**Background**

A large builder of pick-and-place and packaging machines needs an AC servo motor for its positioning axes. We supply it under yearly price talks, so each year's motor must cost less to build than the last. The motor runs from the buyer's existing drive, on machines already bored for it.

**Goals**

- 750 W on 200 V three-phase: 2.39 N m continuous at 3,000 rpm and 4.4 A; 7.16 N m peak at 13.4 A; 5,000 rpm at most.
- 13-bit position (8,192 counts a turn), sent serially from a 5 V supply.
- Rotor inertia at most 0.9e-4 kg m², for short indexing moves.
- Cogging at most 2% of rated torque, peak to peak.
- Bearing life of 20,000 h at 3,000 rpm, with 392 N radially at 35 mm from the mounting face and 147 N axially, either way.
- Works cost of €80 or less at 50,000 motors a year.

**Constraints**

- Flange 80 mm square; pilot 70 h7, 3 mm high; four 7 mm holes on a 90 mm circle for M6 cap screws, fitted from the motor's side.
- Shaft end 16 h6, its tip 40 mm from the mounting face, with a 5 x 5 x 30 mm key.
- Body within the flange's square and at most 160 mm long behind the mounting face. Outlets and bent leads may rise 25 mm from one side.
- Mass at most 3.8 kg.
- Power and encoder leads at least 250 mm long, ending in the buyer's four-pole and six-pole plugs. Each withstands a 60 N pull.
- Continuous duty at 40 °C on a metal machine plate, without a fan; winding within class B (130 °C).
- IP55, except at the shaft.

The maker is a motor factory with presses, winding, machining, painting and assembly lines. Its regular suppliers cover castings, forgings, extrusions, sheet metal, gears, sintered parts, plastics, rubber, magnets, bearings, cable and electronics.

The designer's answer:

## What the ratings ask

The hard limits are torque in an 80 mm square without a fan, low inertia, and a side load well ahead of the front bearing. At 50,000 a year, tools pay for themselves and every hand operation counts.

A 34 mm rotor with a 60 mm stack needs an air-gap shear of 2.39 / (2π × 0.017² × 0.06) = 22 kPa for rated torque. That is reachable with magnets and good heat conduction.

| Choice | Taken | Rejected, and why |
|---|---|---|
| Motor type | Permanent magnets on an inner rotor | Induction: at about 10 kPa and a 40 mm rotor the stack is 95 mm, so the body grows to some 180 mm; the limit is 160 |
| Drive to the load | Direct | 3:1 gear: 15,000 rpm at the motor, plus backlash and cost |
| Teeth and poles | 12 and 8 | 9 and 8: better winding factor (0.945 against 0.866), but each phase's coils lie together and pull the rotor sideways |
| Stator | Twelve separate teeth, wound singly | One-piece stack: the slot mouth is 1.1 mm, too narrow for a winding needle with 0.85 mm wire |
| Housing | Extruded frame between two castings | One deep casting: 1° of draft over 92 mm leaves 1.6 mm a side to machine away |
| Encoder | Own bearings, spring-held | Disc on the motor shaft: the tolerances of shaft, housing and bearing over 116 mm all fall on a 0.5 mm scanning gap |

The cost aim decides the stator and the housing: teeth wind fast on simple machines, and the frame needs no casting die.

## Copper, iron and heat

Each coil has 40 turns; four in series make a phase, and the phases meet in a star. The mean turn is 0.15 m, so a phase has 24 m of 0.567 mm² wire, or 0.74 Ω. Copper loss at rated current is 3 × 4.4² × 0.74 = 43 W cold, 60 W at 123 °C. With no fan, this must leave through the frame, so epoxy fills the space round the coil ends and between the coils.

The 76 mm ring of teeth is shrunk into the frame with 0.1 mm. Aluminium outgrows iron there by 76 × 11.5e-6 × 100 = 0.087 mm in 100 K. The bore's JS6 may take another 0.0095 mm, so 0.003 mm of grip remains; the ring's own tolerance must still be set. A pin in a tooth's back keys the stator as well.

Estimates still to be tested are 2.6 N m at 4.4 A, 7.2 N m at 13.4 A, and a winding at 105 to 123 °C, depending on the machine plate.

## A light rotor that runs smoothly

Two radial NdFeB rings, 33.7 x 27 x 29.9 mm, sit on the shaft, which is also their yoke. Rings and core give 3.4e-5 + 2.4e-5 kg m²; with the rest, about 0.78e-4. Separate magnet segments would mean many more pieces to place.

Twelve teeth and eight poles cog every 15°, so the poles are skewed by 15° over the two rings when the finished rotor is magnetised. No piece is added. Glass tape round the magnets is turned to 34 mm, leaving 0.5 mm to the stator.

## Side load on the shaft

With bearing centres 95 mm apart and the load 42 mm ahead of the front one, the front bearing takes 392 × 137 / 95 = 565 N and the rear 173 N. With 147 N axially and an estimated 60 N from the rear bearing's wave washer, the front equivalent load is about 0.72 kN. A 6204 at 12.8 kN lasts (12.8 / 0.72)³ million turns, or 31,000 h at 3,000 rpm. A 6203 at 9.6 kN would last only about 14,000 h, and its 17 mm bore would leave a hub only a 0.5 mm step.

The front bearing holds the shaft both ways. A rearward push ends on the flange's shoulder; a forward pull goes through a shim and the front plate into three M3 screws, about 70 N each with the washer's push. The rear 6201 slides under a wave washer, so the shaft can grow.

At the keyway's inner end, bending is 392 × 27.5 / 323 = 33 MPa. With 10 MPa of shear at peak torque, and both tripled for notches, that makes 113 MPa; C45 endures some 250 MPa in rotating bending. The key carries 7.16 / 0.008 = 895 N, or 18 MPa on the hub's side.

## Reading 8,192 counts

A glass disc with 2,048 lines, read fourfold, gives the counts. Its shaft runs in two 6800 bearings and is clamped on the motor shaft's stub by a central screw. A 0.3 mm leaf spring stops the housing from turning, yet lets it follow the shaft. The lengths that set the scanning gap (housing floor, bearing spacer, shaft collar) are held to ±0.03 mm.

A hexagon on the encoder shaft turns the disc to its zero while direct current holds the rotor.

## Pieces and processes

| Piece | Material | Process, and what it asks |
|---|---|---|
| Frame | 6063-T6 | Extruded: ribs run full length, then are bored back where unwanted |
| Front flange, rear bracket, encoder housing | A380 | Die-cast with draft; seats turned |
| Front plate | DC01 | Blanked, drawn, pierced |
| Laminations, 1,440 | M400-50A | Stamped and interlocked; 72 million a year |
| Bearing shim, leaf spring | 301 | Stamped flat |
| Insulator halves, holder ring | PPS-GF40 | Moulded |
| Encoder cover, two outlets | PBT-GF30 V0 | Moulded with draft |
| Bushes, gasket | NBR | Pressed and cured |
| Shaft | C45 | Turned, milled, ground |
| Balance rings | 6061-T6 | Turned from tube |
| Encoder shaft, bearing spacer | 303 | Turned; shaft seat ground |
| Three circuit boards | FR4 | Etched; the encoder's two are also populated |

Magnets, bearings, O-rings, screws, key, circlip, code disc, emitter, ferrules and plugs are bought.

## Fitting M6 screws beside the body

The cap screws' 10 mm heads sit 45 mm from the axis, so the body's corners are notched. The frame's barrel there is 79.2 mm across and clears the heads by 0.4 mm, less paint and tolerances, which must be added up. The lobes beside the notches hold four M4 tie bolts, which clamp flange, frame and bracket, and four M3 cover screws.

## Leads and water

Both leads leave through moulded outlets on one side. A hexagonal ferrule crimped on each jacket is trapped in its outlet and takes pull and twist; rubber bushes seal behind it. Inside, a ring-shaped board joins the coils, and the earth wire is screwed to a rib of the frame. O-rings close both frame joints and the cover.

## Assembly and service

1. Stack, insulate and wind the teeth; join them into a ring and solder the connection board.
2. Heat the frame to 180 °C and drop the stator in from the front. Connect the power lead from the rear; pot.
3. Bolt on flange and bracket.
4. Build, wrap, magnetise and balance the rotor. It goes in from the front: its 32 mm rear bearing passes the 35 mm stator bore. Add shim and front plate.
5. Fit the finished encoder, set its zero, plug in its lead, then fit cover and outlets.

The motor shaft's bearings can be changed by taking off the encoder and front plate, after which the zero must be set again. A potted stator cannot be rewound.

## Check against the brief

| Target | Verdict |
|---|---|
| 2.39 N m continuous, class B | To be tested; 123 °C estimated on a bare plate leaves 7 K; the buyer must state the plate's size |
| 7.16 N m peak | To be tested; the estimate of 7.2 has almost no reserve; calculate it for weak magnets, and widen the teeth if it falls short |
| 5,000 rpm on 200 V | To be tested; a cold motor generates an estimated 197 V, leaving little for torque; get the drive's output voltage and field weakening from the buyer, and work out what is left |
| 8,192 counts, serial, 5 V | Counts met: 2,048 × 4; the serial link to the buyer's drive is to be tested |
| Inertia 0.9e-4 kg m² | Met: about 0.78e-4 |
| Cogging 2% | To be tested; about 1% estimated with the skew 1° off |
| Bearing life 20,000 h | Fatigue life met by calculation: 31,000 h; grease life to be calculated at running temperature |
| Flange, pilot, holes, shaft, key | Sizes met: 80 square; 70 x 3; four 7 on 90; 16, tip at 40; 5 x 5 x 30 mm. Fits h7 and h6 to be measured |
| Body 80 mm square, 160 mm long | Met: 145 mm long |
| 25 mm over one side | About 20 mm as drawn, at the encoder lead's bend; the cable must allow its 8 mm radius, or the outlet must point forward |
| 3.8 kg | Met: 3.4 kg declared; the pieces add up to about 3 kg |
| Leads 250 mm | Met: about 280 mm for the shorter one; plug types to be confirmed |
| 60 N lead pull | To be tested |
| IP55 | To be tested; the shaft has no seal, as allowed |
| €80 | Not costed; served by separate teeth, extruded frame, castings and mouldings; release needs priced parts and work times |

Still open: there is no brake, so an unpowered shaft holds no load, and no temperature sensor, so the drive must guard the winding. The buyer must say which loads can drop, and whether the drive's overload limit suits this winding; if not, a sensor must be added. Any axis whose load can drop must have a spring-applied brake on the machine, able to stop and hold that load, before the motor is released for it. That brake is part of the machine, not of this motor; the motor's data sheet must state the condition, and its label, blank in the model, must read "No brake". The encoder's electronics may reach 95 °C and need parts rated for it; the JST GH connector, listed to 85 °C, must be replaced. The encoder's separate bearings cost money and are the first place to look in later price rounds.

design.py (build123d, millimetres) builds the pieces and their assembly, and ends with product, the parts list, where each made piece names the folder of its shop programs. Its other words: bodies: what moves as one, the first standing still; joins: how the copies of a body hold; joints: a tree, each at 0 in the pose drawn; cables: drawn only; order: each copy with the way it comes from, and how far; show: about six seconds of the product at work; stands: false if it is held, hung or bolted down; mounted: what a wall, door or bench holds; in_place: wound, tied or threaded where it sits; carries: the load of its use; yearly: how many are made in a year; spec: the ratings, loads, sizes and flows of such a product; drives: what moves each axis; tools: tool points with their payload; tolerances: datums, sizes and fits that matter, by piece. Part 1 of 2:

FILE: design.py
"""750 W AC servo motor: 80 mm flange, 12 teeth, 8 poles, 13-bit serial encoder.

Coaxial pieces are drawn about Z, which points to the rear; their Y is the motor's top.
A station is a distance behind the mounting face.
"""
import math

from build123d import *


# Body
SIZE, LENGTH = 80, 145
FLAT = 24.5  # half the width of a side, between the corner notches
BARREL_D = 79.2  # in the notches; clears the heads of M6 cap screws by 0.4
BARREL_FILLET, COVE_R, EDGE_R = 4, 10, 1.5
FRAME_AT, BRACKET_AT, COVER_AT = 15, 107, 110
LOBE = (36, 20.5)  # a screw's place in the lobe beside a notch
LEAD_IN, EDGE_BREAK = 0.3, 0.3
CAST_DRAFT, CORE_DRAFT, MOULD_DRAFT, SHUT_OFF_DRAFT, CAST_R = 2, 3, 0.5, 3, 1
CLEARANCE = {2: 2.4, 2.5: 2.9, 3: 3.4, 4: 4.5}
PITCH = {2: 0.4, 2.5: 0.45, 3: 0.5, 4: 0.7}
SLIP, SEAT, BOND = 0.03, 0.01, 0.02  # on the diameter: slip fits, bearing seats, bonded seats
SHRINK = 0.1  # the stator's interference in a bore held to JS6; the frame grips it up to 124 C at the least
RING_PRESS = 0.08
PILOT_PLAY, COVER_PLAY = 0.05, 0.3  # on the diameter: in the bored frame, in the moulded cover

# Front flange: pilot 70 h7, four holes for M6 bolts on a 90 mm circle
FLANGE_T, FLANGE_R = 8, 5.5
PILOT_D, PILOT_H = 70, 3
MOUNT_D, MOUNT_PCD = 7, 90
RECESS_D, RECESS_AT = 66.5, 2.8
WEB_AT, HUB_D, HUB_END, SHOULDER_D = 6, 54, 16.5, 41
SPIGOT_H, SPIGOT_BORE, RIB_T = 3, 70, 2.4
PLATE_BOSS_D, PLATE_TAP, TIE_TAP = 7, 6.5, 11.2
FRAME_CORD, COVER_CORD = 1, 2  # O-rings
GROOVE_DEPTH, GROOVE_WIDTH = {FRAME_CORD: 0.8, COVER_CORD: 1.44}, {FRAME_CORD: 1.35, COVER_CORD: 2.5}  # a cover that sits off centre keeps 11% of squeeze

# Front plate
PLATE_D, PLATE_T, PLATE_HOLE, PLATE_PCD = 66, 0.8, 21, 58
CUP_D, CUP_R, CROWN_D, CROWN_H = 49, 1.6, 39, 0.7
SHIM_D, SHIM_BORE, SHIM_T = 44, 38, 1.5  # picked from a set in steps of 0.05, of which one is drawn
NIP = 0.04  # the least by which the shim springs the plate, which so clamps the bearing's outer ring
CUP_DEPTH = RECESS_AT + SHIM_T - NIP

# Ball bearings, sealed on both sides and greased for life: bore, outside, width
FRONT_BEARING, REAR_BEARING, ENCODER_BEARING = (20, 47, 14), (12, 32, 10), (10, 19, 5)  # 6204, 6201, 6800
REAR_BEARING_AT, CREEP_AT, FRONT_CREEP_AT = 97, 102, 8.5  # an O-ring in each seat keeps the outer ring from creeping
REAR_WAVE, PRELOAD_WAVE = (31.5, 25, 0.3), (18.7, 16, 0.2)  # wave washers: outside, bore, thickness
WAVE_GAP, PAIR_GAP = 1.3, 2.5  # their rooms: behind the rear bearing, between the encoder's bearings

# Frame
FRAME_L = BRACKET_AT - FRAME_AT
REAR_BORE, RAW_BORE, PORT_D, COVER_TAP, TIE_L = 75, 74, 4.4, 7, 105
SCREW_RIB, SCREW_RIB_AT, OUTLET_TAP = (5, 7.5), (97, 103.8), 4.8  # width and depth, stations; they keep the outlet's threads blind
WIRE_SLOT, WIRE_SLOT_R, WIRE_SLOT_AT = (10, 6), 2.5, 100.8
EARTH_R, EARTH_ANGLE, EARTH_RIB_W = 30.5, 30, 8.5  # a third rib takes the earth screw from the open rear end
STATOR_PIN, STATOR_PIN_R, STATOR_PIN_AT = (3, 4), 37, 38  # under the label; it clocks the stator and keys it to the frame
DOWEL, DOWEL_AT, DOWEL_DEPTH = (2, 6), (37.6, -15.2), 3.5  # clocks the rear bracket

# Rear bracket, from its face on the frame
BRACKET_T = COVER_AT - BRACKET_AT
BRACKET_WEB, BRACKET_HUB_D, BRACKET_HOLE = (1, 4), 39, 12
RIM_D, RIM_BORE, RIM_H = 72, 66, 4  # the cover's pilot
POST_PCD, POST_D, POST_TAP = 61, 6.5, 5.5  # mounts of the encoder
OUTLET_RELIEF = (23.5, 0.6)  # width and depth, under the power outlet's tail, so that the outlet seats on the frame alone

# Stator
TEETH, FIRST_TOOTH = 12, 15
STATOR_D, STATOR_BORE, STACK, STACK_AT = 76, 35, 60, 26
SHEET_T = 0.5
SHEETS = round(STACK / SHEET_T)
TOOTH_W, SHOE_W, SHOE_TIP, SLOT_IN, SLOT_OUT = 5.6, 8, 17.9, 18.8, 33.5  # radial places along the tooth
LOCK_AT, LOCK_R, LOCK_OUT = 36.3, 0.8, 0.55  # undercut rib and groove in the yoke's edges, which hold the ring shut
BACK_GROOVE = (1.2, 3.1)  # in each tooth's back, for the stator pin: depth, width
PEG, PEG_H, PEG_GRIP, PEG_AT = (3, 3), 0.3, 0.02, 34  # the interlock, behind the tooth where the flux is least
LINER_T, LINER_END, CHEEK_T = 0.8, 2.2, 1  # insulator
ROOT_R = LINER_T / 2  # its inside corners
LINER_R = ROOT_R + LINER_T
LAP, LAP_PLAY = 3.2, 0.05  # its halves overlap on the stack's ends, for 4.5 of creepage from wire to iron
STACK_PLAY, SHOE_PLAY = 1, 0.15  # its room along the stack, whose edges stay clear of the round corners, and along the tooth
INNER_CHEEK, OUTER_CHEEK = (4.9, 4.1), (8.5, 6.5)  # half width, height over the stack
STUD_IN, STUD_OUT, STUD_H = 32.7, 35.8, 7.5
STUD_PIN, STUD_PIN_R, STUD_PIN_HOLE = (1.5, 3), 33.6, 1.7  # on each stud; it enters the connection board before the wire ends do
WIRE_D, TURNS, BUILDS = 0.85, 40, (1.4, 2.15, 2.8, 3.5, 4.2)  # the winding's thickness from the shoe outward
TAIL_AT = (34.5, TOOTH_W / 2 + WIRE_D / 2)
RING_D, RING_BORE, BOARD_T = 73.4, 38, 1.6  # connection board
TAIL_HOLE, LINK_HOLE, LINK_R = 1.2, 1.4, 22.5
POTTING = (18.2, 96.6)  # first and last station
RING_AT = STACK_AT + STACK + STUD_H

# Rotor: shaft end 16 h6 x 40 with a 5 x 5 x 30 parallel key
SHAFT_D, SHAFT_OUT = 16, 40
SHOULDER_AT = -4  # a hub that is pushed home stays 1 clear of the front plate
KEY_W, KEY_L, KEYWAY_DEPTH, KEY_ANGLE = 5, 30, 3, 135
KEYWAY_W, KEYWAY_L = KEY_W - 0.02, KEY_L + KEY_W / 2  # N9, open at the tip; a hub is on the shaft before it meets the key
CLIP_D, CLIP_T, CLIP_GROOVE = 19, 1.2, 1.3  # circlip DIN 471
COLLAR_D, BACK_D, NECK_D, RELIEF, CENTRE_D = 25, 17, 10, 0.5, 3.6
STUB_D, STUB_AT, STUB_END, STUB_TAP = 6, 112.5, 120, 6
MAGNET_RINGS, MAGNET_D, MAGNET_BORE, MAGNET_L = 2, 33.7, 27, 29.9
GLUE_LINE = 0.05  # elastic and cured hot, so that the warm shaft never stretches the magnet rings
ROTOR_D = 34  # over the wrap, which is turned to size; the running gap is 0.5
POLES = 8
SKEW = 360 / math.lcm(TEETH, POLES)  # the poles wind by one cogging period along the stack, which cancels the cogging
BALANCE_D, BALANCE_L = 33, 5

# Encoder, from the front of its housing; the light path lies on its +X side
LEAF_T, LEAF_D, LEAF_BORE, TAB_W, ZERO_PLAY = 0.3, 48, 44, 7, 1.2
LEAF_AT = COVER_AT + RIM_H
ENCODER_AT, ENCODER_ANGLE = LEAF_AT + LEAF_T, -90
HOUSING_D, HOUSING_HUB_D, HOUSING_L, HOUSING_LIP = 54, 31, 13.5, 17
HOUSING_PLATE, HOUSING_RIM, HOUSING_PILOT, HOLDER_PLAY = 9.5, 12.5, 51, 0.3
PAIR_AT = HOUSING_L - 2 * ENCODER_BEARING[2] - PAIR_GAP  # the floor under the two bearings
HUB_PCD, HUB_TAP = 25, 5.5
SPINDLE_FROM, SPINDLE_END, SPINDLE_COLLAR, DISC_SEAT_D = -1.3, 26.6, (12.5, 1), 16
SPACER_BORE = ENCODER_BEARING[0] + 0.1  # between the inner rings
SPACER_R = (SPACER_BORE + SPINDLE_COLLAR[0]) / 4  # where spacer and collar bear on them
HEX_AF, HEX_L = 10, 4  # behind the main board, for the hollow socket that turns the disc to its zero and holds it
SCREW_SEAT_D, SCREW_SEAT_AT = 6, 20.6  # the centre screw's counterbore
DISC_D, DISC_BORE, DISC_T = 33, 12, 1
TRACK_R, ARRAY_H, LIGHT_GAP = 14.5, 0.9, 0.5  # the iC-PT3348 scanning chip and its gap to the disc's lines, which its solder and the bearings' undersize narrow to 0.35
GAP_BAND = 0.03  # each way, on the three turned lengths that set this gap
DETECTOR_T, DETECTOR_R, DETECTOR_ARC, DETECTOR_SCREWS = 0.8, (10, 25), 58, (-48, 48)
DISC_AT = HOUSING_L + DETECTOR_T + ARRAY_H + LIGHT_GAP
SCREW_R, HOLDER_SCREWS = 22, (72, 180, 288)
HEADER_R, HEADER_ANGLE, HEADER_PITCH, HEADER_ROWS = 21, 25, 1.27, 5
PIN_W, PIN_HOLE, PIN_POCKET = 0.4, 0.65, (4.6, 8.3, 1.2)
SPACER_W, SPACER_H, PIN_TAIL = 3.4, 1.5, 0.7
HOLDER_PARTING, HOLDER_BOSS_D = 17.9, 5
BLOCK_IN, BLOCK_W, BLOCK_TOP = 11.5, 7, 22.3  # the emitter's seat
LED_D, LED_LEGS, LED_PADS, LED_HOLE = 3, 2.54, 8.6, 0.9
MAIN_AT, MAIN_D, MAIN_HOLE = 20.5, 50.4, 13
SOCKET_AT = (-16, 8.5)

# Encoder cover, from its mouth
COVER_L = LENGTH - COVER_AT
COVER_WALL, COVER_EDGE_R = 2.5, 1.2
POCKET_R, POCKET_DEPTH = 4, 9  # seats of the cover screws
RELIEF_D, RELIEF_FROM, RELIEF_H = 75, 14, 2.6  # slots over the tie bolts' heads
CORE_HEAD, CORE_TAIL, CORE_SHORT = 2.3, (37.4, 10, 0.9), (37, 16, 1.3)  # coring of the lobes: radius; x, y, radius
SEAL_LEAD_IN, INSERT_D, INSERT_L, INSERT_HOLE = 0.55, 3, 3, 4
LEAD_HOLE = (7, 5)  # passes the lead's inner plug, 6.2 x 4.1, and stops its jacket

# Lead outlets: across, along the motor, up
POWER_D, SIGNAL_D, CORE_WIRE_D = 7, 6, 1.5
POWER_OUTLET, POWER_OUTLET_AT = (22, 20, 12.5), 90
EAVES_H, RIDGE_W, SLOPE_FROM, TAIL_H = 10, 9, 12, 9.5
POWER_H, POWER_SCREW, EAR_H, EAR_R = 6, (8.5, 101), 8, 2.8
NECK, OUTLET_BEVEL = (10.4, 1.2), 0.8  # the collar round the lead, across and proud at its foot, and the roof's front edge
OUTLET_WALL, WIRE_ROOM, WIRE_ROOM_AT = 1.8, (7.5, 6.4, 10.2), 10.2
POWER_FERRULE, SIGNAL_FERRULE = (8.6, 6.4, 3.4), (7.4, 5.5, 3.5)  # crimped on the jackets and trapped in the outlets: across flats, bore, length
FERRULE_AT, FERRULE_PLAY = 1.2, 0.2
BUSH_SEAT, BUSH_L, BUSH_GRIP, BUSH_FOOT = (9.6, 3.4), 3, 0.3, 0.4  # squeezed by 19% round the lead and 16% against the gasket
BUSH_AT = FERRULE_AT + POWER_FERRULE[2] + 0.1
GASKET, GASKET_T, GASKET_SEAT, GROMMET_T, GROMMET_H = (13.4, 13.6), 1, 0.8, 0.8, 2.5
SIGNAL_OUTLET, SIGNAL_AT, SIGNAL_SCREW, SIGNAL_EAR_H = (29, 12, 10), 116.5, 11.5, 8.8
SLEEVE, SLEEVE_R, SLEEVE_L, SLEEVE_SEAT = (11.6, 8.6), 3, 5.5, 4.9  # the encoder's bush
SHRINK_TUBE = (8, 15)  # over the end of the power lead's jacket
LABEL, LABEL_AT = (37, 23, 0.15), 44

AXIS_H = SIZE / 2 + POWER_D
TOP = AXIS_H + SIZE / 2
MOTOR = Location(Plane(origin=(0, 0, AXIS_H), x_dir=(-1, 0, 0), z_dir=(0, 1, 0)))
POWER_PLUG = Location((-57.5, 94.4, 9), (8, 21, 21))
SIGNAL_PLUG = Location((-30.5, 45.3, 7.4), (12, 2, 50))
JACKET_SPLIT = Location(Plane(origin=(-45, 76, 5), z_dir=(-0.6, 0.8, 0.05)))  # where the power lead's wires leave its jacket
POLE_PITCH = 6.35  # Universal MATE-N-LOK

BASE = (Align.CENTER, Align.CENTER, Align.MIN)


def polar(radius, angle):
    return radius * math.cos(math.radians(angle)), radius * math.sin(math.radians(angle))


def pinwheel(x, y):
    """Four places, a quarter turn apart."""
    return [(x, y), (-y, x), (-x, -y), (y, -x)]


def lean(height, draft):
    return height * math.tan(math.radians(draft))


TIE_BOLTS, COVER_SCREWS = pinwheel(*LOBE), pinwheel(LOBE[0], -LOBE[1])
PLATE_SCREWS = [polar(PLATE_PCD / 2, 90 + 120 * k) for k in range(3)]
MOUNT_HOLES = pinwheel(*polar(MOUNT_PCD / 2, 45))
POSTS = [(POST_PCD / 2, 0), (-POST_PCD / 2, 0)]
HUB_SCREWS = [(HUB_PCD / 2, 0), (-HUB_PCD / 2, 0)]
EARTH = polar(EARTH_R, EARTH_ANGLE)
TOOTH_ANGLES = [FIRST_TOOTH + k * 360 / TEETH for k in range(TEETH)]
LINKS = [polar(LINK_R, a + 180 / TEETH) for a in TOOTH_ANGLES]
PHASE_PADS = LINKS[1:4]
TAILS = [tuple(Vector(TAIL_AT[0], side * TAIL_AT[1]).rotate(Axis.Z, a))[:2] for a in TOOTH_ANGLES for side in (-1, 1)]
STUD_PINS = [polar(STUD_PIN_R, a) for a in TOOTH_ANGLES]
STATOR_PIN_ANGLE = TOOTH_ANGLES[2]
STATOR_PIN_PLACE = Rot(0, 0, STATOR_PIN_ANGLE) * Pos(STATOR_PIN_R, 0, STATOR_PIN_AT - FRAME_AT) * Rot(0, 90, 0)  # in the frame, pointing outward
HEADER = Rot(0, 0, HEADER_ANGLE) * Pos(HEADER_R, 0)
HEADER_PINS = [tuple((HEADER * Pos((i - 0.5) * HEADER_PITCH, (j - HEADER_ROWS // 2) * HEADER_PITCH)).position)[:2] for i in range(2) for j in range(HEADER_ROWS)]


def turned(points, mode=Mode.ADD):
    """Revolves a section of (radius, z) about Z, in the part that is being built."""
    with BuildSketch(Plane.XZ) as section:
        Polygon(*points, align=None)
    return revolve(section.sketch, Axis.Z, mode=mode)


def drilled(places, d, z0, z1):
    """Holes along Z from z0 to z1, in the part that is being built."""
    with Locations(*[(x, y, (z0 + z1) / 2) for x, y in places]):
        Cylinder(d / 2, abs(z1 - z0), mode=Mode.SUBTRACT)


def tapped(places, d, z, depth):
    """Blind threads from the face at z, with the tap drill's run-out and point; depth is signed."""
    way, r = math.copysign(1, depth), (d - PITCH[d]) / 2
    floor = z + depth + way * (1.5 * PITCH[d] + 0.1)
    with BuildPart(mode=Mode.PRIVATE) as hole:
        turned([(0, z), (d / 2, z), (d / 2, z + depth), (r, z + depth), (r, floor), (0, floor + way * lean(r, 20))])
    with Locations(*places):
        add(hole.part, mode=Mode.SUBTRACT)


def spigot(d, bore, z, height, cord, play=PILOT_PLAY):
    """Section of a pilot ring with an O-ring groove at its root and a lead-in; height is signed."""
    way, r = math.copysign(1, height), (d - play) / 2
    floor, lip, end = d / 2 - GROOVE_DEPTH[cord], z + way * GROOVE_WIDTH[cord], z + height
    return [(bore / 2, z), (floor, z), (floor, lip), (r, lip), (r, end - way * LEAD_IN), (r - LEAD_IN, end), (bore / 2 + lean(abs(height), CORE_DRAFT), end)]


def creep_groove(bearing, z):
    """The groove of a creep ring in a bearing's seat."""
    half = GROOVE_WIDTH[FRAME_CORD] / 2
    drilled([(0, 0)], bearing[1] + 2 * GROOVE_DEPTH[FRAME_CORD], z - half, z + half)


def body_outline(barrel=True):
    """The notched square. The stator's barrel bulges into each notch; the cover has a cove there."""
    with BuildSketch() as outline:
        Rectangle(SIZE, 2 * FLAT)
        Rectangle(2 * FLAT, SIZE)
        if barrel:
            with BuildSketch() as bulges:
                Circle(BARREL_D / 2)
                Rectangle(SPIGOT_BORE, SPIGOT_BORE, mode=Mode.INTERSECT)
            add(bulges.sketch)
        hollow = [v for v in outline.vertices() if max(abs(v.X), abs(v.Y)) < SIZE / 2 - 1]
        fillet(hollow, BARREL_FILLET if barrel else COVE_R)
        fillet([v for v in outline.vertices() if max(abs(v.X), abs(v.Y)) > SIZE / 2 - 0.01], EDGE_R)
    return outline.sketch


def ring(d, bore, height, z=0):
    with BuildPart() as part, Locations((0, 0, z)):
        Cylinder(d / 2, height, align=BASE)
        Cylinder(bore / 2, height, align=BASE, mode=Mode.SUBTRACT)
    return part.part


def ribs(angles, r0, r1, z, height):
    """Radial ribs that stand on the web at z; height is signed."""
    with BuildSketch(Plane.XY.offset(z)) as roots:
        with Locations(*[Rot(0, 0, a) * Pos((r0 + r1) / 2, 0) for a in angles]):
            Rectangle(r1 - r0, RIB_T + 2 * lean(abs(height), CORE_DRAFT))
    extrude(roots.sketch, abs(height), dir=(0, 0, math.copysign(1, height)), taper=CORE_DRAFT)


def bosses(places, d, z, height, draft=CORE_DRAFT):
    """Drafted bosses, d across at the top, that stand at z; height is signed."""
    radii = (d / 2 + lean(abs(height), draft), d / 2)
    with Locations(*[(x, y, z + height / 2) for x, y in places]):
        Cone(*(radii if height > 0 else radii[::-1]), abs(height))


# ---------------------------------------------------------------- housing

def flange_body():
    """The flange without its bores and holes."""
    with BuildPart() as flange:
        with BuildSketch(Plane.XY.offset(FLANGE_T)):
            RectangleRounded(SIZE, SIZE, FLANGE_R)
        extrude(amount=FLANGE_T, dir=(0, 0, -1), taper=CAST_DRAFT)
        extrude(Pos(0, 0, FLANGE_T) * body_outline(), FRAME_AT - FLANGE_T, dir=(0, 0, 1), taper=CAST_DRAFT)
        # Cored behind the web, round the bearing's hub
        slope, r = lean(FRAME_AT - WEB_AT, CORE_DRAFT), SPIGOT_BORE / 2
        turned([(0, WEB_AT), (r - slope, WEB_AT), (r, FRAME_AT), (0, FRAME_AT)], Mode.SUBTRACT)
        bosses([(0, 0)], HUB_D, WEB_AT, HUB_END - WEB_AT)
        fillet(flange.edges().filter_by_position(Axis.Z, WEB_AT - 0.01, WEB_AT + 0.01).filter_by(GeomType.CIRCLE), CAST_R)
        ribs(range(30, 360, 60), HUB_D / 2 - 1, r + 1, WEB_AT, FRAME_AT - WEB_AT - 3)
        bosses(PLATE_SCREWS, PLATE_BOSS_D, WEB_AT, FRAME_AT - WEB_AT - 2)
    return flange.part


def flange_coring(past=0):
    """Cores in the four lobes that have no tie bolt."""
    depth = FRAME_AT - WEB_AT + 2
    with BuildPart() as cores:
        with Locations(*[(x, y, FRAME_AT - depth) for x, y in COVER_SCREWS]):
            Cone(PORT_D / 2 - lean(depth, CORE_DRAFT), PORT_D / 2 + lean(past, CORE_DRAFT), depth + past, align=BASE)
    return cores.part


def make_front_flange():
    seat, width = (FRONT_BEARING[1] + SEAT) / 2, FRONT_BEARING[2]
    with BuildPart() as flange:
        add(flange_body())
        chamfer(flange.edges().group_by(Axis.Z)[0], EDGE_BREAK)
        turned([(0, 0), (PILOT_D / 2, 0), (PILOT_D / 2, LEAD_IN - PILOT_H), (PILOT_D / 2 - LEAD_IN, -PILOT_H), (0, -PILOT_H)])
        turned(spigot(STATOR_D, SPIGOT_BORE, FRAME_AT, SPIGOT_H, FRAME_CORD))
        turned([(0, -PILOT_H), (RECESS_D / 2 + EDGE_BREAK, -PILOT_H), (RECESS_D / 2, EDGE_BREAK - PILOT_H), (RECESS_D / 2, RECESS_AT),
                (seat + LEAD_IN, RECESS_AT), (seat, RECESS_AT + LEAD_IN), (seat, width), (SHOULDER_D / 2, width), (SHOULDER_D / 2, HUB_END), (0, HUB_END)], Mode.SUBTRACT)
        creep_groove(FRONT_BEARING, FRONT_CREEP_AT)
        drilled(MOUNT_HOLES, MOUNT_D, 0, FLANGE_T)
        chamfer([e for e in flange.edges(Select.LAST).filter_by(GeomType.CIRCLE) if abs(e.radius - MOUNT_D / 2) < 0.01], EDGE_BREAK)
        add(flange_coring(), mode=Mode.SUBTRACT)
        tapped(PLATE_SCREWS, 3, RECESS_AT, PLATE_TAP)
        tapped(TIE_BOLTS, 4, FRAME_AT, -TIE_TAP)
    return flange.part


def frame_section():
    """The extrusion, with two ribs inside for the power outlet and one for the earth screw."""
    width, depth = SCREW_RIB
    with BuildSketch() as bore:
        Circle(RAW_BORE / 2)
        with Locations(*[(side * POWER_SCREW[0], SIZE / 2) for side in (-1, 1)]):
            RectangleRounded(width, 2 * depth, 1.5, mode=Mode.SUBTRACT)
        with Locations(polar(RAW_BORE / 2, EARTH_ANGLE)):
            SlotCenterToCenter(RAW_BORE - 2 * EARTH_R, EARTH_RIB_W, rotation=EARTH_ANGLE, mode=Mode.SUBTRACT)
        fillet([v for v in bore.vertices() if v.Y > 1 and math.hypot(v.X, v.Y) > RAW_BORE / 2 - 0.01], 0.5)
    with BuildSketch() as section:
        add(body_outline())
        add(bore.sketch, mode=Mode.SUBTRACT)
        with Locations(*TIE_BOLTS):
            Circle(PORT_D / 2, mode=Mode.SUBTRACT)
    return section.sketch


def make_frame():
    shoulder, front, rear = STACK_AT + STACK - FRAME_AT, STATOR_D / 2, REAR_BORE / 2
    rib_from, rib_to = (station - FRAME_AT for station in SCREW_RIB_AT)
    with BuildPart() as frame:
        extrude(frame_section(), FRAME_L)
        turned([(0, 0), (front + LEAD_IN, 0), (front, LEAD_IN), (front, shoulder), (rear, shoulder), (rear, rib_from), (0, rib_from)], Mode.SUBTRACT)
        turned([(0, rib_to), (rear, rib_to), (rear, FRAME_L - LEAD_IN), (rear + LEAD_IN, FRAME_L), (0, FRAME_L)], Mode.SUBTRACT)
        tapped(COVER_SCREWS, 3, FRAME_L, -COVER_TAP)
        drilled([EARTH], 4, rib_from, rib_to)  # tapped M4
        drilled([DOWEL_AT], DOWEL[0], FRAME_L - DOWEL_DEPTH - 0.5, FRAME_L)
        with Locations(STATOR_PIN_PLACE):
            Cylinder(STATOR_PIN[0] / 2, 2 * STATOR_PIN[1], align=BASE, mode=Mode.SUBTRACT)
        # The threads of the power outlet and the phase wires' slot
        tapped([Location((side * POWER_SCREW[0], SIZE / 2, POWER_SCREW[1] - FRAME_AT), (-90, 0, 0)) for side in (-1, 1)], 2.5, 0, -OUTLET_TAP)
        with BuildSketch(Plane.XZ.offset(-SIZE / 2)):
            with Locations((0, WIRE_SLOT_AT - FRAME_AT)):
                RectangleRounded(*WIRE_SLOT, WIRE_SLOT_R)
        extrude(amount=SCREW_RIB[1], mode=Mode.SUBTRACT)
    return frame.part


def bracket_outline():
    width, depth = OUTLET_RELIEF
    with BuildSketch() as outline:
        add(body_outline())
        with Locations((0, SIZE / 2)):
            SlotOverall(width, 2 * depth, mode=Mode.SUBTRACT)
    return outline.sketch


def bracket_body():
    """The bracket without its pilots, bores and holes."""
    (inner, outer), top = BRACKET_WEB, BRACKET_T + RIM_H
    with BuildPart() as bracket:
        extrude(bracket_outline(), BRACKET_T)
        drilled([(0, 0)], SPIGOT_BORE, 0, inner)
        turned([(0, BRACKET_T), (RIM_BORE / 2 + 1, BRACKET_T), (RIM_BORE / 2 + 1, outer), (0, outer)])
        bosses([(0, 0)], BRACKET_HUB_D, inner, REAR_BEARING_AT - BRACKET_AT - inner)
        fillet(bracket.edges().filter_by_position(Axis.Z, inner - 0.01, inner + 0.01).filter_by(GeomType.CIRCLE).sort_by(SortBy.RADIUS)[0], CAST_R)
        ribs((0, 135, 180, 225, 270, 315), BRACKET_HUB_D / 2 - 1, SPIGOT_BORE / 2 + 1, inner, -SPIGOT_H)
        bosses(POSTS, POST_D, outer, top - outer)
        bosses(POSTS, POST_D, inner, -SPIGOT_H - inner)
    return bracket.part


def make_rear_bracket():
    mouth, seat = REAR_BEARING_AT - BRACKET_AT, (REAR_BEARING[1] + SEAT) / 2
    floor, top = mouth + REAR_BEARING[2] + WAVE_GAP, BRACKET_T + RIM_H
    with BuildPart() as bracket:
        add(bracket_body())
        turned(spigot(REAR_BORE, SPIGOT_BORE, 0, -SPIGOT_H, FRAME_CORD))
        turned(spigot(RIM_D, RIM_BORE, BRACKET_T, RIM_H, COVER_CORD, COVER_PLAY))
        turned([(0, mouth), (seat + LEAD_IN, mouth), (seat, mouth + LEAD_IN), (seat, floor), (BRACKET_HOLE / 2, floor), (BRACKET_HOLE / 2, top), (0, top)], Mode.SUBTRACT)
        creep_groove(REAR_BEARING, CREEP_AT - BRACKET_AT)
        drilled(TIE_BOLTS, CLEARANCE[4], 0, BRACKET_T)
        drilled(COVER_SCREWS, CLEARANCE[3], 0, BRACKET_T)
        tapped(POSTS, 2.5, top, -POST_TAP)
        drilled([DOWEL_AT], DOWEL[0] + 0.1, 0, BRACKET_T)
    return bracket.part


def plate_section(rim):
    """The front plate's inner face, from the axis out to rim; z = 0 is its seat in the flange."""
    floor, wall = -CUP_DEPTH, CUP_D / 2 - PLATE_T
    with BuildLine(Plane.XZ) as face:
        Polyline((0, floor - CROWN_H), (CROWN_D / 2, floor - CROWN_H), (CROWN_D / 2 + 2 * CROWN_H, floor), (wall, floor), (wall, 0), (rim, 0))
        corner = lambda r, z: face.vertices().sort_by_distance((r, 0, z))[0]
        fillet(corner(wall, 0), CUP_R + PLATE_T)
        fillet(corner(wall, floor), CUP_R)
        fillet(corner(CROWN_D / 2, floor - CROWN_H), CUP_R)
        fillet(corner(CROWN_D / 2 + 2 * CROWN_H, floor), CUP_R + PLATE_T)
    return face.wire()


def plate_form(rim):
    """The drawn sheet before it is trimmed and pierced."""
    with BuildPart() as form:
        with BuildSketch(Plane.XZ):
            add(Face(Plane.XZ.to_local_coords(plate_section(rim)).offset_2d(PLATE_T, side=Side.RIGHT, closed=True)))
        revolve(axis=Axis.Z)
    return form.part


def make_front_plate():
    with BuildPart() as plate:
        add(plate_form(PLATE_D / 2))
        drilled([(0, 0)], PLATE_HOLE, -10, 0)
        drilled(PLATE_SCREWS, CLEARANCE[3], -PLATE_T, 0)
    return plate.part


def make_bearing_shim():
    return ring(SHIM_D, SHIM_BORE, SHIM_T)


# ---------------------------------------------------------------- stator

def lamination_outline():
    """One tooth along +X with its piece of yoke; a rib on one edge, a groove in the other."""
    half = 180 / TEETH
    shoe = math.sqrt((STATOR_BORE / 2) ** 2 - (SHOE_W / 2) ** 2)
    rim = polar((STATOR_D + SHRINK) / 2, half)
    with BuildSketch() as outline:
        with BuildLine():
            side = [(shoe, SHOE_W / 2), (SHOE_TIP, SHOE_W / 2), (SLOT_IN - SHOE_PLAY, TOOTH_W / 2), (SLOT_OUT, TOOTH_W / 2), (SLOT_OUT, lean(SLOT_OUT, half)), rim]
            Polyline(*side)
            Polyline(*[(x, -y) for x, y in side])
            ThreePointArc(side[0], (STATOR_BORE / 2, 0), (shoe, -SHOE_W / 2))
            ThreePointArc(rim, ((STATOR_D + SHRINK) / 2, 0), (rim[0], -rim[1]))
        make_face()
        with Locations(Rot(0, 0, half) * Pos(LOCK_AT, LOCK_OUT)):
            Circle(LOCK_R)
        with Locations(Rot(0, 0, -half) * Pos(LOCK_AT, LOCK_OUT)):
            Circle(LOCK_R + SLIP, mode=Mode.SUBTRACT)
        with Locations((STATOR_D / 2, 0)):
            RectangleRounded(2 * BACK_GROOVE[0], BACK_GROOVE[1], SHEET_T / 2, mode=Mode.SUBTRACT)
    return outline.sketch


def make_lamination():
    """Its half-sheared peg wedges into the pit of the next sheet."""
    with BuildPart() as sheet:
        extrude(lamination_outline(), SHEET_T)
        with Locations((PEG_AT, 0)):
            Box(*PEG, SHEET_T + PEG_H, align=BASE)
            Box(*[side - PEG_GRIP for side in PEG], PEG_H, align=BASE, mode=Mode.SUBTRACT)
    return sheet.part


def make_end_lamination():
    """The last sheet of a stack is pierced where the others have their peg."""
    with BuildPart() as sheet:
        extrude(lamination_outline(), SHEET_T)
        with Locations((PEG_AT, 0)):
            Box(*[side - PEG_GRIP for side in PEG], SHEET_T, align=BASE, mode=Mode.SUBTRACT)
    return sheet.part


def insulator_lap():
    """What a half leaves to its twin, seen along X: it keeps the outer leaf of the lap at +Z and the inner leaf at -Z."""
    iron, far = (STACK + STACK_PLAY) / 2, STACK
    step, long, short = (iron + STACK / 2 + LINER_END) / 2, -LAP / 2, LAP / 2 + LAP_PLAY
    with BuildSketch(Plane.YZ) as lap:
        Polygon((-far, -far), (short, -far), (short, LAP_PLAY / 2 - step), (long, LAP_PLAY / 2 - step), (long, -iron), (short, -iron),
                (short, step + LAP_PLAY / 2), (long, step + LAP_PLAY / 2), (long, far), (-far, far), align=None)
        fillet([v for v in lap.vertices() if abs(abs(v.Y) - step) < LAP_PLAY], ROOT_R)
    return lap.sketch


def bobbin():
    """Both insulator halves as one, closed round the tooth. z = 0 is the stack's middle."""
    iron, top = (STACK + STACK_PLAY) / 2, STACK / 2 + STUD_H
    pin_r, pin_h = STUD_PIN[0] / 2, STUD_PIN[1]
    with BuildPart() as whole:
        for x, (width, height) in ((SLOT_IN + CHEEK_T / 2, INNER_CHEEK), (SLOT_OUT - CHEEK_T / 2, OUTER_CHEEK)):
            length, slope = STACK + 2 * height, lean(width, MOULD_DRAFT)
            with Locations((x, width / 2)):
                Wedge(CHEEK_T, width, length, slope, slope, CHEEK_T - slope, length - slope)
        mirror(about=Plane.XZ)
        with BuildSketch(Plane.YZ.offset(SLOT_IN + CHEEK_T / 2)):
            RectangleRounded(TOOTH_W + 2 * LINER_T, STACK + 2 * LINER_END, LINER_R)
        extrude(amount=SLOT_OUT - SLOT_IN - CHEEK_T)
        fillet(whole.edges(Select.NEW), ROOT_R)
        # Studs reach over the yoke: they lead the wire's ends up, and carry and locate the connection board
        with Locations(((STUD_IN + STUD_OUT) / 2, 0)), Locations((0, 0, iron), (0, 0, -top)):
            Box(STUD_OUT - STUD_IN, TOOTH_W, top - iron, align=BASE)
        fillet(whole.edges(Select.NEW).group_by(SortBy.LENGTH, tol_digits=1)[-1], ROOT_R)
        with Locations((STUD_PIN_R, 0)):
            Cylinder(pin_r, 2 * (top + pin_h))
        tips = whole.edges().group_by(Axis.Z)
        chamfer(tips[0] + tips[-1], LEAD_IN)
        with BuildSketch(Plane.YZ):
            RectangleRounded(TOOTH_W, 2 * iron, ROOT_R)
        extrude(amount=STUD_OUT, mode=Mode.SUBTRACT)
    return whole.part


def make_insulator():
    """Closes on the tooth from +Y; its twin is turned half round X."""
    with BuildPart() as half:
        add(bobbin())
        extrude(insulator_lap(), STATOR_D, dir=(1, 0, 0), mode=Mode.SUBTRACT)
    return half.part


def winding(wire):
    """Stepped layers with both ends led up to the board; the turns are drawn as one body."""
    first, last = SLOT_IN + CHEEK_T, SLOT_OUT - CHEEK_T
    step, across, along = (last - first) / len(BUILDS), TOOTH_W + 2 * LINER_T, STACK + 2 * LINER_END
    crest, over = along / 2 + BUILDS[-1] - WIRE_D, STACK / 2 + OUTER_CHEEK[1] + WIRE_D / 2
    with BuildPart() as coil:
        for k, build in enumerate(BUILDS):
            with BuildSketch(Plane.YZ.offset(first + k * step)):
                RectangleRounded(across + 2 * build, along + 2 * build, LINER_R + build)
                RectangleRounded(across, along, LINER_R, mode=Mode.SUBTRACT)
            extrude(amount=step)
        for y in (-TAIL_AT[1], TAIL_AT[1]):
            with BuildLine():
                FilletPolyline((last - 1, y, crest), (last - 1, y, over), (TAIL_AT[0], y, over), (TAIL_AT[0], y, STACK / 2 + STUD_H + BOARD_T + 0.8), radius=0.55)
            with BuildSketch(Plane.XY.offset(crest)):
                with Locations((last - 1, y)):
                    add(wire)
            sweep()
    return coil.part


def make_coil():
    """Its first layer lies clear of the insulator's round corners."""
    with BuildSketch() as wire:
        Circle(WIRE_D / 2 - 0.01)
    with BuildPart() as coil:
        add(winding(wire.sketch))
        ends = [coil.faces().sort_by_distance((x, 0, 0)).filter_by(Plane.YZ)[0] for x in (SLOT_IN, SLOT_OUT)]
        chamfer([edge for end in ends for edge in end.inner_wires()[0].edges()], ROOT_R)
    return coil.part


def make_connection_board():
    with BuildPart() as board:
        add(ring(RING_D, RING_BORE, BOARD_T))
        drilled(TAILS, TAIL_HOLE, 0, BOARD_T)
        drilled(LINKS, LINK_HOLE, 0, BOARD_T)
        drilled(STUD_PINS, STUD_PIN_HOLE, 0, BOARD_T)
    return board.part


def make_potting():
    """Epoxy round both coil ends and the board, and between the coils. z = 0 is the stack's middle.

    It also fills the slots' corners and the laps, and closes on the phase wires and the coils' ends, where it is left open here.
    """
    middle, bore = STACK_AT + STACK / 2, STATOR_BORE / 2 + 0.1
    front, rear = (station - middle for station in POTTING)
    first, last = SLOT_IN + CHEEK_T + 0.3, SLOT_OUT - CHEEK_T - 0.3
    with BuildSketch() as wire_way:
        Rectangle(WIRE_D, WIRE_D)
    with BuildPart() as resin:
        turned([(bore, front), (STATOR_D / 2, front), (STATOR_D / 2, -STACK / 2), (bore, -STACK / 2)])
        turned([(bore, STACK / 2), (REAR_BORE / 2, STACK / 2), (REAR_BORE / 2, rear), (bore, rear)])
        with BuildSketch():
            with PolarLocations(0, TEETH, FIRST_TOOTH + 180 / TEETH):
                Polygon((first + 0.6, -1), (last + 1, -1.5), (last + 1, 1.5), (first + 0.6, 1), align=None)
        extrude(amount=STACK / 2, both=True)
        with PolarLocations(0, TEETH, FIRST_TOOTH):
            add(bobbin().fuse(winding(wire_way.sketch)), mode=Mode.SUBTRACT)
        with Locations((0, 0, RING_AT - middle)):
            add(ring(RING_D, RING_BORE, BOARD_T), mode=Mode.SUBTRACT)
        drilled(PHASE_PADS, CORE_WIRE_D + 0.6, RING_AT - middle, rear)
    return resin.part.solids().sort_by(SortBy.VOLUME)[-1]


# ---------------------------------------------------------------- rotor

def stepped(steps):
    """Outline of a shaft from its steps (diameter, from, to, chamfer at the start, chamfer at the end)."""
    points = []
    for d, z0, z1, c0, c1 in steps:
        points += [(d / 2 - c0, z0)] * (c0 > 0) + [(d / 2, z0 + c0), (d / 2, z1 - c1)] + [(d / 2 - c1, z1)] * (c1 > 0)
    return points


SHAFT_STEPS = [
    (SHAFT_D, -SHAFT_OUT, SHOULDER_AT, 0.8, 0),
    (FRONT_BEARING[0] + SEAT, SHOULDER_AT, FRONT_BEARING[2], 0.5, 0),
    (COLLAR_D + RING_PRESS, FRONT_BEARING[2], STACK_AT, LEAD_IN, 0),
    (MAGNET_BORE - 2 * GLUE_LINE, STACK_AT, STACK_AT + STACK, LEAD_IN, LEAD_IN),  # the magnets' seat and yoke
    (COLLAR_D + RING_PRESS, STACK_AT + STACK, STACK_AT + STACK + BALANCE_L, 0, LEAD_IN),
    (BACK_D, STACK_AT + STACK + BALANCE_L, REAR_BEARING_AT, 0, LEAD_IN),
    (REAR_BEARING[0] + SEAT, REAR_BEARING_AT, REAR_BEARING_AT + REAR_BEARING[2] + 0.5, 0, 0.5),
    (NECK_D, REAR_BEARING_AT + REAR_BEARING[2] + 0.5, STUB_AT, 0, LEAD_IN),
    (STUB_D - SLIP, STUB_AT, STUB_END, 0, LEAD_IN),
]
# Diameter and front edge of the circlip's groove and of the grinding reliefs
SHAFT_GROOVES = [(CLIP_D, -CLIP_GROOVE), (FRONT_BEARING[0] - RELIEF, FRONT_BEARING[2] - CLIP_GROOVE), (REAR_BEARING[0] - RELIEF, REAR_BEARING_AT)]


def key_outline(width, length):
    """Round at both ends, from the keyway's inner end toward the shaft's tip, seen along X."""
    with BuildSketch(Plane.YZ.offset(SHAFT_D / 2 - KEYWAY_DEPTH)) as outline:
        with Locations((0, KEYWAY_L - SHAFT_OUT - length / 2)):
            SlotOverall(length - KEY_W + width, width, rotation=90)
    return outline.sketch


def make_shaft():
    with BuildPart() as shaft:
        turned([(0, -SHAFT_OUT), *stepped(SHAFT_STEPS), (0, STUB_END)])
        for d, z in SHAFT_GROOVES:
            turned([(d / 2, z), (COLLAR_D, z), (COLLAR_D, z + CLIP_GROOVE), (d / 2, z + CLIP_GROOVE)], Mode.SUBTRACT)
        for z, way, d in ((-SHAFT_OUT, 1, CENTRE_D), (STUB_END, -1, CENTRE_D)):  # centre holes
            turned([(0, z), (d / 2, z), (0, z + way * lean(d / 2, 60))], Mode.SUBTRACT)
        extrude(key_outline(KEYWAY_W, KEYWAY_L + KEY_W), KEY_W, dir=(1, 0, 0), mode=Mode.SUBTRACT)
        tapped([(0, 0)], 3, STUB_END, -STUB_TAP)
    return shaft.part


def make_key():
    with BuildPart() as key:
        extrude(key_outline(KEY_W, KEY_L), KEY_W, dir=(1, 0, 0))
    return key.part


def bore_with_lead_ins(d, length, size=LEAD_IN):
    return [(d / 2 + size, length), (d / 2, length - size), (d / 2, size), (d / 2 + size, 0)]


def make_balance_ring():
    with BuildPart() as balance:
        turned(stepped([(BALANCE_D, 0, BALANCE_L, LEAD_IN, LEAD_IN)]) + bore_with_lead_ins(COLLAR_D, BALANCE_L))
    return balance.part


def make_magnet():
    """A radially oriented ring. It goes on unmagnetised, at any angle; a skewed yoke, clocked by the keyway, then magnetises the finished rotor."""
    with BuildPart() as magnet:
        turned(stepped([(MAGNET_D, 0, MAGNET_L, 0, 0)]) + bore_with_lead_ins(MAGNET_BORE, MAGNET_L))
    return magnet.part


def make_magnet_wrap():
    return ring(ROTOR_D, MAGNET_D + BOND, STACK)


# ---------------------------------------------------------------- encoder

def leaf_outline():
    """A narrow ring that follows the shaft along and across the axis: two tabs inward to the encoder, two outward to the mounts."""
    with BuildSketch() as window:
        Circle(LEAF_BORE / 2)
        with PolarLocations((HUB_PCD + LEAF_BORE) / 4, 2):
            SlotCenterToCenter((LEAF_BORE - HUB_PCD) / 2, TAB_W - 1, mode=Mode.SUBTRACT)
    with BuildSketch() as outline:
        Circle(LEAF_D / 2)
        SlotCenterToCenter(POST_PCD, TAB_W, rotation=90)
        add(window.sketch, mode=Mode.SUBTRACT)
        inner = lambda v: min(abs(math.hypot(v.X, v.Y) - d / 2) for d in (LEAF_D, LEAF_BORE)) < 0.01 and min(abs(v.X), abs(v.Y)) > 1
        fillet([v for v in outline.vertices() if inner(v)], 1.5)
    return outline.sketch


def make_leaf_spring():
    with BuildPart() as leaf:
        extrude(leaf_outline(), LEAF_T)
        drilled(HUB_SCREWS, CLEARANCE[2.5], 0, LEAF_T)
        with BuildSketch():
            with Locations(*[(y, x) for x, y in POSTS]):
                SlotCenterToCenter(ZERO_PLAY, CLEARANCE[2.5])
        extrude(amount=LEAF_T, mode=Mode.SUBTRACT)
    return leaf.part


HOUSING_SCREWS = [polar(SCREW_R, a) for a in (*DETECTOR_SCREWS, *HOLDER_SCREWS)]


def make_encoder_housing():
    seat, floor = (ENCODER_BEARING[1] + BOND) / 2, PAIR_AT
    pilot = (HOUSING_PILOT - HOLDER_PLAY) / 2
    with BuildPart() as housing:
        turned([(HOUSING_LIP / 2, 0), (HOUSING_HUB_D / 2, 0), (HOUSING_HUB_D / 2 + lean(HOUSING_PLATE, CAST_DRAFT), HOUSING_PLATE), (HOUSING_D / 2, HOUSING_PLATE),
                (HOUSING_D / 2, HOUSING_RIM), (pilot, HOUSING_RIM), (pilot, HOUSING_L - LEAD_IN), (pilot - LEAD_IN, HOUSING_L),
                (seat + LEAD_IN, HOUSING_L), (seat, HOUSING_L - LEAD_IN), (seat, floor), (HOUSING_LIP / 2, floor)])
        # Room for the header's solder joints
        with BuildSketch(Plane.XY.offset(HOUSING_L)):
            with Locations(HEADER):
                RectangleRounded(*PIN_POCKET[:2], 1.5)
        extrude(amount=-PIN_POCKET[2], mode=Mode.SUBTRACT)
        drilled(HOUSING_SCREWS, 2, HOUSING_PLATE, HOUSING_L)
        tapped(HUB_SCREWS, 2.5, 0, HUB_TAP)
    return housing.part


SPINDLE_STEPS = [
    (ENCODER_BEARING[0] + SEAT / 2, SPINDLE_FROM, HOUSING_L, LEAD_IN, 0),
    (SPINDLE_COLLAR[0], HOUSING_L, HOUSING_L + SPINDLE_COLLAR[1], 0, 0),
    (DISC_SEAT_D, HOUSING_L + SPINDLE_COLLAR[1], DISC_AT, 0, 0),
    (DISC_BORE - 0.1, DISC_AT, SPINDLE_END, 0, LEAD_IN),
]
SOCKET_FLOOR = STUB_END - ENCODER_AT


def make_encoder_shaft():
    r, through, head = STUB_D / 2, CLEARANCE[3] / 2, SCREW_SEAT_D / 2
    with BuildPart() as spindle:
        turned(stepped(SPINDLE_STEPS) + [(head, SPINDLE_END), (head, SCREW_SEAT_AT), (through, SCREW_SEAT_AT), (through, SOCKET_FLOOR), (r, SOCKET_FLOOR),
                                         (r, SPINDLE_FROM + LEAD_IN), (r + LEAD_IN, SPINDLE_FROM)])
        with BuildSketch(Plane.XY.offset(SPINDLE_END)):
            Circle(DISC_BORE)
            RegularPolygon(HEX_AF / 2, 6, major_radius=False, mode=Mode.SUBTRACT)
        extrude(amount=-HEX_L, mode=Mode.SUBTRACT)
    return spindle.part


def make_bearing_spacer():
    """Holds the inner rings apart; the wave washer round it spreads the outer rings with 12 N."""
    return ring(SPINDLE_COLLAR[0], SPACER_BORE, PAIR_GAP)


def make_code_disc():
    return ring(DISC_D, DISC_BORE, DISC_T)


def make_holder_ring():
    """Keeps dust off the disc, carries the main board on three bosses, and holds the emitter."""
    skirt = HOUSING_RIM + HOLDER_PLAY / 2  # only the bosses stand on the housing
    up, down = MAIN_AT + BOARD_T - HOLDER_PARTING, HOLDER_PARTING - skirt
    outer, inner = HOUSING_D / 2, HOUSING_PILOT / 2 - lean(down, MOULD_DRAFT)
    screws = [polar(SCREW_R, a) for a in HOLDER_SCREWS]
    with BuildPart() as holder:
        turned([(HOUSING_PILOT / 2, skirt), (outer - lean(down, MOULD_DRAFT), skirt), (outer, HOLDER_PARTING),
                (outer - lean(up, MOULD_DRAFT), MAIN_AT + BOARD_T), (inner + lean(up, MOULD_DRAFT), MAIN_AT + BOARD_T), (inner, HOLDER_PARTING)])
        with BuildSketch(Plane.XY.offset(HOLDER_PARTING), mode=Mode.PRIVATE) as feet:
            with Locations(*[Rot(0, 0, a) * Pos(SCREW_R, 0) for a in HOLDER_SCREWS]):
                Circle(HOLDER_BOSS_D / 2)
                Rectangle(outer - SCREW_R - 0.8, HOLDER_BOSS_D, align=(Align.MIN, Align.CENTER))
        extrude(feet.sketch, MAIN_AT - HOLDER_PARTING, dir=(0, 0, 1), taper=MOULD_DRAFT)
        extrude(feet.sketch, HOLDER_PARTING - HOUSING_L, dir=(0, 0, -1), taper=MOULD_DRAFT)
        with BuildSketch(Plane.XY.offset(HOLDER_PARTING)):
            with Locations((BLOCK_IN, 0)):
                RectangleRounded(outer - BLOCK_IN - 0.5, BLOCK_W, 0.8, align=(Align.MIN, Align.CENTER))
        extrude(amount=BLOCK_TOP - HOLDER_PARTING, taper=MOULD_DRAFT)
        with BuildSketch(Plane.XY.offset(BLOCK_TOP)):
            with Locations(((TRACK_R + inner + LED_D / 2) / 2, 0)):
                RectangleRounded(inner - TRACK_R - 4.5, BLOCK_W - 3.4, 0.8)
        extrude(amount=1.6 + HOLDER_PARTING - BLOCK_TOP, mode=Mode.SUBTRACT)
        drilled([(TRACK_R, 0)], LED_D + 0.2, HOLDER_PARTING, BLOCK_TOP)
        drilled(screws, CLEARANCE[2], HOUSING_L, MAIN_AT)
    return holder.part


def detector_outline():
    with BuildSketch() as outline:
        Circle(DETECTOR_R[1])
        Circle(DETECTOR_R[0], mode=Mode.SUBTRACT)
        Polygon((0, 0), polar(HOUSING_D, -DETECTOR_ARC), polar(HOUSING_D, DETECTOR_ARC), align=None, mode=Mode.INTERSECT)
    return outline.sketch


def make_detector_board():
    with BuildPart() as board:
        extrude(detector_outline(), DETECTOR_T)
        drilled([polar(SCREW_R, a) for a in DETECTOR_SCREWS], 2.2, 0, DETECTOR_T)
        drilled(HEADER_PINS, PIN_HOLE, 0, DETECTOR_T)
    return board.part


def main_outline():
    with BuildSketch() as outline:
        Circle(MAIN_D / 2)
        with Locations((BLOCK_IN - 0.4, 0)):
            RectangleRounded(MAIN_D, BLOCK_W + 0.8, 1, align=(Align.MIN, Align.CENTER), mode=Mode.SUBTRACT)
        Circle(MAIN_HOLE / 2, mode=Mode.SUBTRACT)
    return outline.sketch

def make_main_board():
    with BuildPart() as board:
        extrude(main_outline(), BOARD_T)
        drilled([polar(SCREW_R, a) for a in HOLDER_SCREWS], 2.2, 0, BOARD_T)
        drilled(HEADER_PINS, PIN_HOLE, 0, BOARD_T)
        drilled([(LED_PADS, side * LED_LEGS / 2) for side in (-1, 1)], LED_HOLE, 0, BOARD_T)
    return board.part


def make_header_pin():
    """One of a board stacker's 2 x 5 pins, through both boards. z = 0 is the detector board's underside."""
    with BuildPart() as pin:
        with Locations((0, 0, -PIN_TAIL)):
            Box(PIN_W, PIN_W, MAIN_AT + BOARD_T - HOUSING_L + 2 * PIN_TAIL, align=BASE)
    return pin.part


def make_header_spacer():
    with BuildPart() as spacer:
        Box(SPACER_W, HEADER_ROWS * HEADER_PITCH, SPACER_H, align=BASE)
        with GridLocations(HEADER_PITCH, HEADER_PITCH, 2, HEADER_ROWS):
            Box(PIN_W - SEAT, PIN_W - SEAT, SPACER_H, align=BASE, mode=Mode.SUBTRACT)
    return spacer.part


def make_emitter():
    """A 3 mm lamp that looks at the disc, its legs bent over into the main board. z = 0 is its flange's seat."""
    with BuildPart() as lamp:
        Cylinder(1.9, 1, align=BASE)
        with Locations((0, 0, -2.7)):
            Cylinder(LED_D / 2, 2.7, align=BASE)
            Sphere(LED_D / 2 - 0.02)
        for y in (-LED_LEGS / 2, LED_LEGS / 2):
            with BuildLine():
                FilletPolyline((0, y, 0.5), (0, y, 3), (LED_PADS - TRACK_R, y, 3), (LED_PADS - TRACK_R, y, MAIN_AT - BLOCK_TOP - 0.8), radius=1)
            with BuildSketch(Plane.XY.offset(0.5)):
                with Locations((0, y)):
                    Rectangle(0.5, 0.5)
            sweep()
    return lamp.part


def make_lead_socket():
    """JST GH, four ways, side entry; the mouth faces -X."""
    with BuildPart() as socket:
        Box(4.1, 8.25, 4.25, align=BASE)
        with Locations((-0.6, 0, 0.5)):
            Box(2.9, 6.3, 3.2, align=BASE, mode=Mode.SUBTRACT)
    return socket.part


def make_lead_plug():
    with BuildPart() as plug:
        with Locations((-2, 0, 0.55)):
            Box(5.7, 6.2, 3.1, align=BASE)
        with Locations((-3.7, 0, 3.65)):
            Box(2.3, 3, 1, align=BASE)
    return plug.part


# ---------------------------------------------------------------- cover and outlets

def cover_skin():
    """The cover's outside, with the screw pockets at the back and a level pad for the outlet."""
    with BuildPart() as skin:
        extrude(body_outline(barrel=False), COVER_L, taper=MOULD_DRAFT)
        fillet(skin.edges().group_by(Axis.Z)[-1], COVER_EDGE_R)
        with Locations((0, SIZE / 2, 0)):
            Box(SIGNAL_OUTLET[0], 1, SIGNAL_AT - COVER_AT + SIGNAL_OUTLET[1] / 2, align=(Align.CENTER, Align.MAX, Align.MIN))
        with BuildSketch(Plane.XY.offset(COVER_L - POCKET_DEPTH)):
            with PolarLocations(0, 4), Locations((LOBE[0] - POCKET_R, POCKET_R - LOBE[1])):
                RectangleRounded(3 * POCKET_R, 3 * POCKET_R, POCKET_R, align=(Align.MIN, Align.MAX))
        extrude(amount=POCKET_DEPTH, taper=-MOULD_DRAFT, mode=Mode.SUBTRACT)
    return skin.part


def lobe_core(tail, depth):
    """A drop-shaped core in the lobe at LOBE."""
    way = Vector(*LOBE) - Vector(*tail[:2])
    turn = math.degrees(math.acos((tail[2] - CORE_HEAD) / way.length))
    normals = [way.normalized().rotate(Axis.Z, side * turn) for side in (-1, 1)]
    head, end = [Vector(*LOBE) + n * CORE_HEAD for n in normals], [Vector(*tail[:2]) + n * tail[2] for n in normals]
    with BuildPart() as core:
        with BuildSketch():
            with BuildLine():
                ThreePointArc(head[0], Vector(*LOBE) + way.normalized() * CORE_HEAD, head[1])
                ThreePointArc(end[0], Vector(*tail[:2]) - way.normalized() * tail[2], end[1])
                Line(head[0], end[0])
                Line(head[1], end[1])
            make_face()
        extrude(amount=depth, taper=MOULD_DRAFT)
    return core.part


def outlet_holes():
    """The holes in the cover's top, for the encoder's wires and the outlet's inserts, which stay blind."""
    top, r = Plane.XZ.offset(-SIZE / 2), (INSERT_D - 0.1) / 2
    with BuildPart() as holes:
        with BuildSketch(top):
            with Locations((0, SIGNAL_AT - COVER_AT)):
                RectangleRounded(*LEAD_HOLE, 0.8)
        extrude(amount=5, taper=MOULD_DRAFT)
        with Locations(top), Locations(*[(side * SIGNAL_SCREW, SIGNAL_AT - COVER_AT) for side in (-1, 1)]):
            Cone(r + lean(INSERT_HOLE, MOULD_DRAFT), r, INSERT_HOLE, align=BASE)
    return holes.part


def make_encoder_cover():
    depth, mouth = COVER_L - COVER_WALL, RIM_D / 2 + 0.05
    with BuildPart() as cover:
        add(cover_skin())
        floor = mouth - lean(depth, 1.5 * MOULD_DRAFT)
        turned([(0, 0), (mouth + SEAL_LEAD_IN, 0), (mouth, SEAL_LEAD_IN), (floor, depth - 1), (floor - 1, depth), (0, depth)], Mode.SUBTRACT)
        for turn in range(0, 360, 90):
            tail = CORE_SHORT if turn == 90 else CORE_TAIL
            add(lobe_core(tail, depth).rotate(Axis.Z, turn), mode=Mode.SUBTRACT)
            add(lobe_core(tail, depth - POCKET_DEPTH).mirror(Plane.XZ).rotate(Axis.Z, turn), mode=Mode.SUBTRACT)
        with BuildSketch():
            with PolarLocations(0, 4), Locations((0, RELIEF_FROM)):
                Rectangle(SIZE / 2 + 1, FLAT - RELIEF_FROM + 1.2, align=Align.MIN)
            Circle(RELIEF_D / 2, mode=Mode.SUBTRACT)
        extrude(amount=RELIEF_H, mode=Mode.SUBTRACT)
        drilled(COVER_SCREWS, CLEARANCE[3], 0, COVER_L)
        add(outlet_holes(), mode=Mode.SUBTRACT)
    return cover.part


def screw_holes(places, d, height):
    """Moulded holes that widen toward z = 0."""
    with Locations(*places):
        Cone(d / 2 + lean(height, MOULD_DRAFT), d / 2, height, align=BASE, mode=Mode.SUBTRACT)


def pocket(size, y, height, radius=0.8, x=0, mode=Mode.SUBTRACT):
    """A drafted pocket in an outlet's underside."""
    sections = []
    for z in (0, height):
        with BuildSketch(Plane.XY.offset(z)) as section, Locations((x, y)):
            RectangleRounded(*[side - 2 * lean(z, 2 * MOULD_DRAFT) for side in size], radius - lean(z, 2 * MOULD_DRAFT))
        sections.append(section.sketch)
    loft(sections, ruled=True, mode=mode)


def arch(d, foot=0):
    """Round about the power lead and flaring down to the frame; y = 0 is the frame's top."""
    height = POWER_H - foot
    with BuildSketch() as outline:
        with Locations((0, POWER_H)):
            Circle(d / 2)
            Trapezoid(d + 2 * lean(height, 2 * MOULD_DRAFT), height, 90 - 2 * MOULD_DRAFT, align=(Align.CENTER, Align.MAX))
    return outline.sketch


POWER_EARS = [(side * POWER_SCREW[0], POWER_SCREW[1] - POWER_OUTLET_AT) for side in (-1, 1)]
SIGNAL_EARS = [(side * SIGNAL_SCREW, 0) for side in (-1, 1)]
SLOT_Y, GASKET_Y = WIRE_SLOT_AT - POWER_OUTLET_AT, OUTLET_WALL + 0.1 + GASKET[1] / 2


def power_outlet_skin():
    width, length, height = POWER_OUTLET
    with BuildPart() as skin:
        with BuildSketch():
            RectangleRounded(width, length, 1, align=(Align.CENTER, Align.MIN))
        extrude(amount=height, taper=2 * MOULD_DRAFT)
        with BuildPart(mode=Mode.INTERSECT) as gable:
            with BuildSketch(Plane.XZ):
                Polygon((-width / 2, 0), (width / 2, 0), (width / 2, EAVES_H), (RIDGE_W / 2, height), (-RIDGE_W / 2, height), (-width / 2, EAVES_H), align=None)
            extrude(amount=-length)
            chamfer(gable.edges().group_by(Axis.Y)[0].filter_by_position(Axis.Z, EAVES_H, height), OUTLET_BEVEL)
        with BuildPart():
            extrude(Plane.XZ * arch(NECK[0]), length, both=True)
            with BuildSketch(Plane.YZ):  # the collar's face leans back, as the mould's halves shut on each other in its arch
                Trapezoid(2 * NECK[1], height, 90 - SHUT_OFF_DRAFT, align=(Align.CENTER, Align.MIN))
            extrude(amount=width, both=True, mode=Mode.INTERSECT)
        with BuildSketch(Plane.YZ):
            Polygon((SLOPE_FROM, height), (length, TAIL_H), (length, height), align=None)
        extrude(amount=width, both=True, mode=Mode.SUBTRACT)
        with BuildSketch(Plane.XY.offset(EAR_H)):
            with Locations(*[(x + math.copysign(2 * EAR_R, x), y + 2 * EAR_R) for x, y in POWER_EARS]):
                RectangleRounded(6 * EAR_R, 6 * EAR_R, EAR_R)
        extrude(amount=height, taper=-2 * MOULD_DRAFT, mode=Mode.SUBTRACT)
    return skin.part
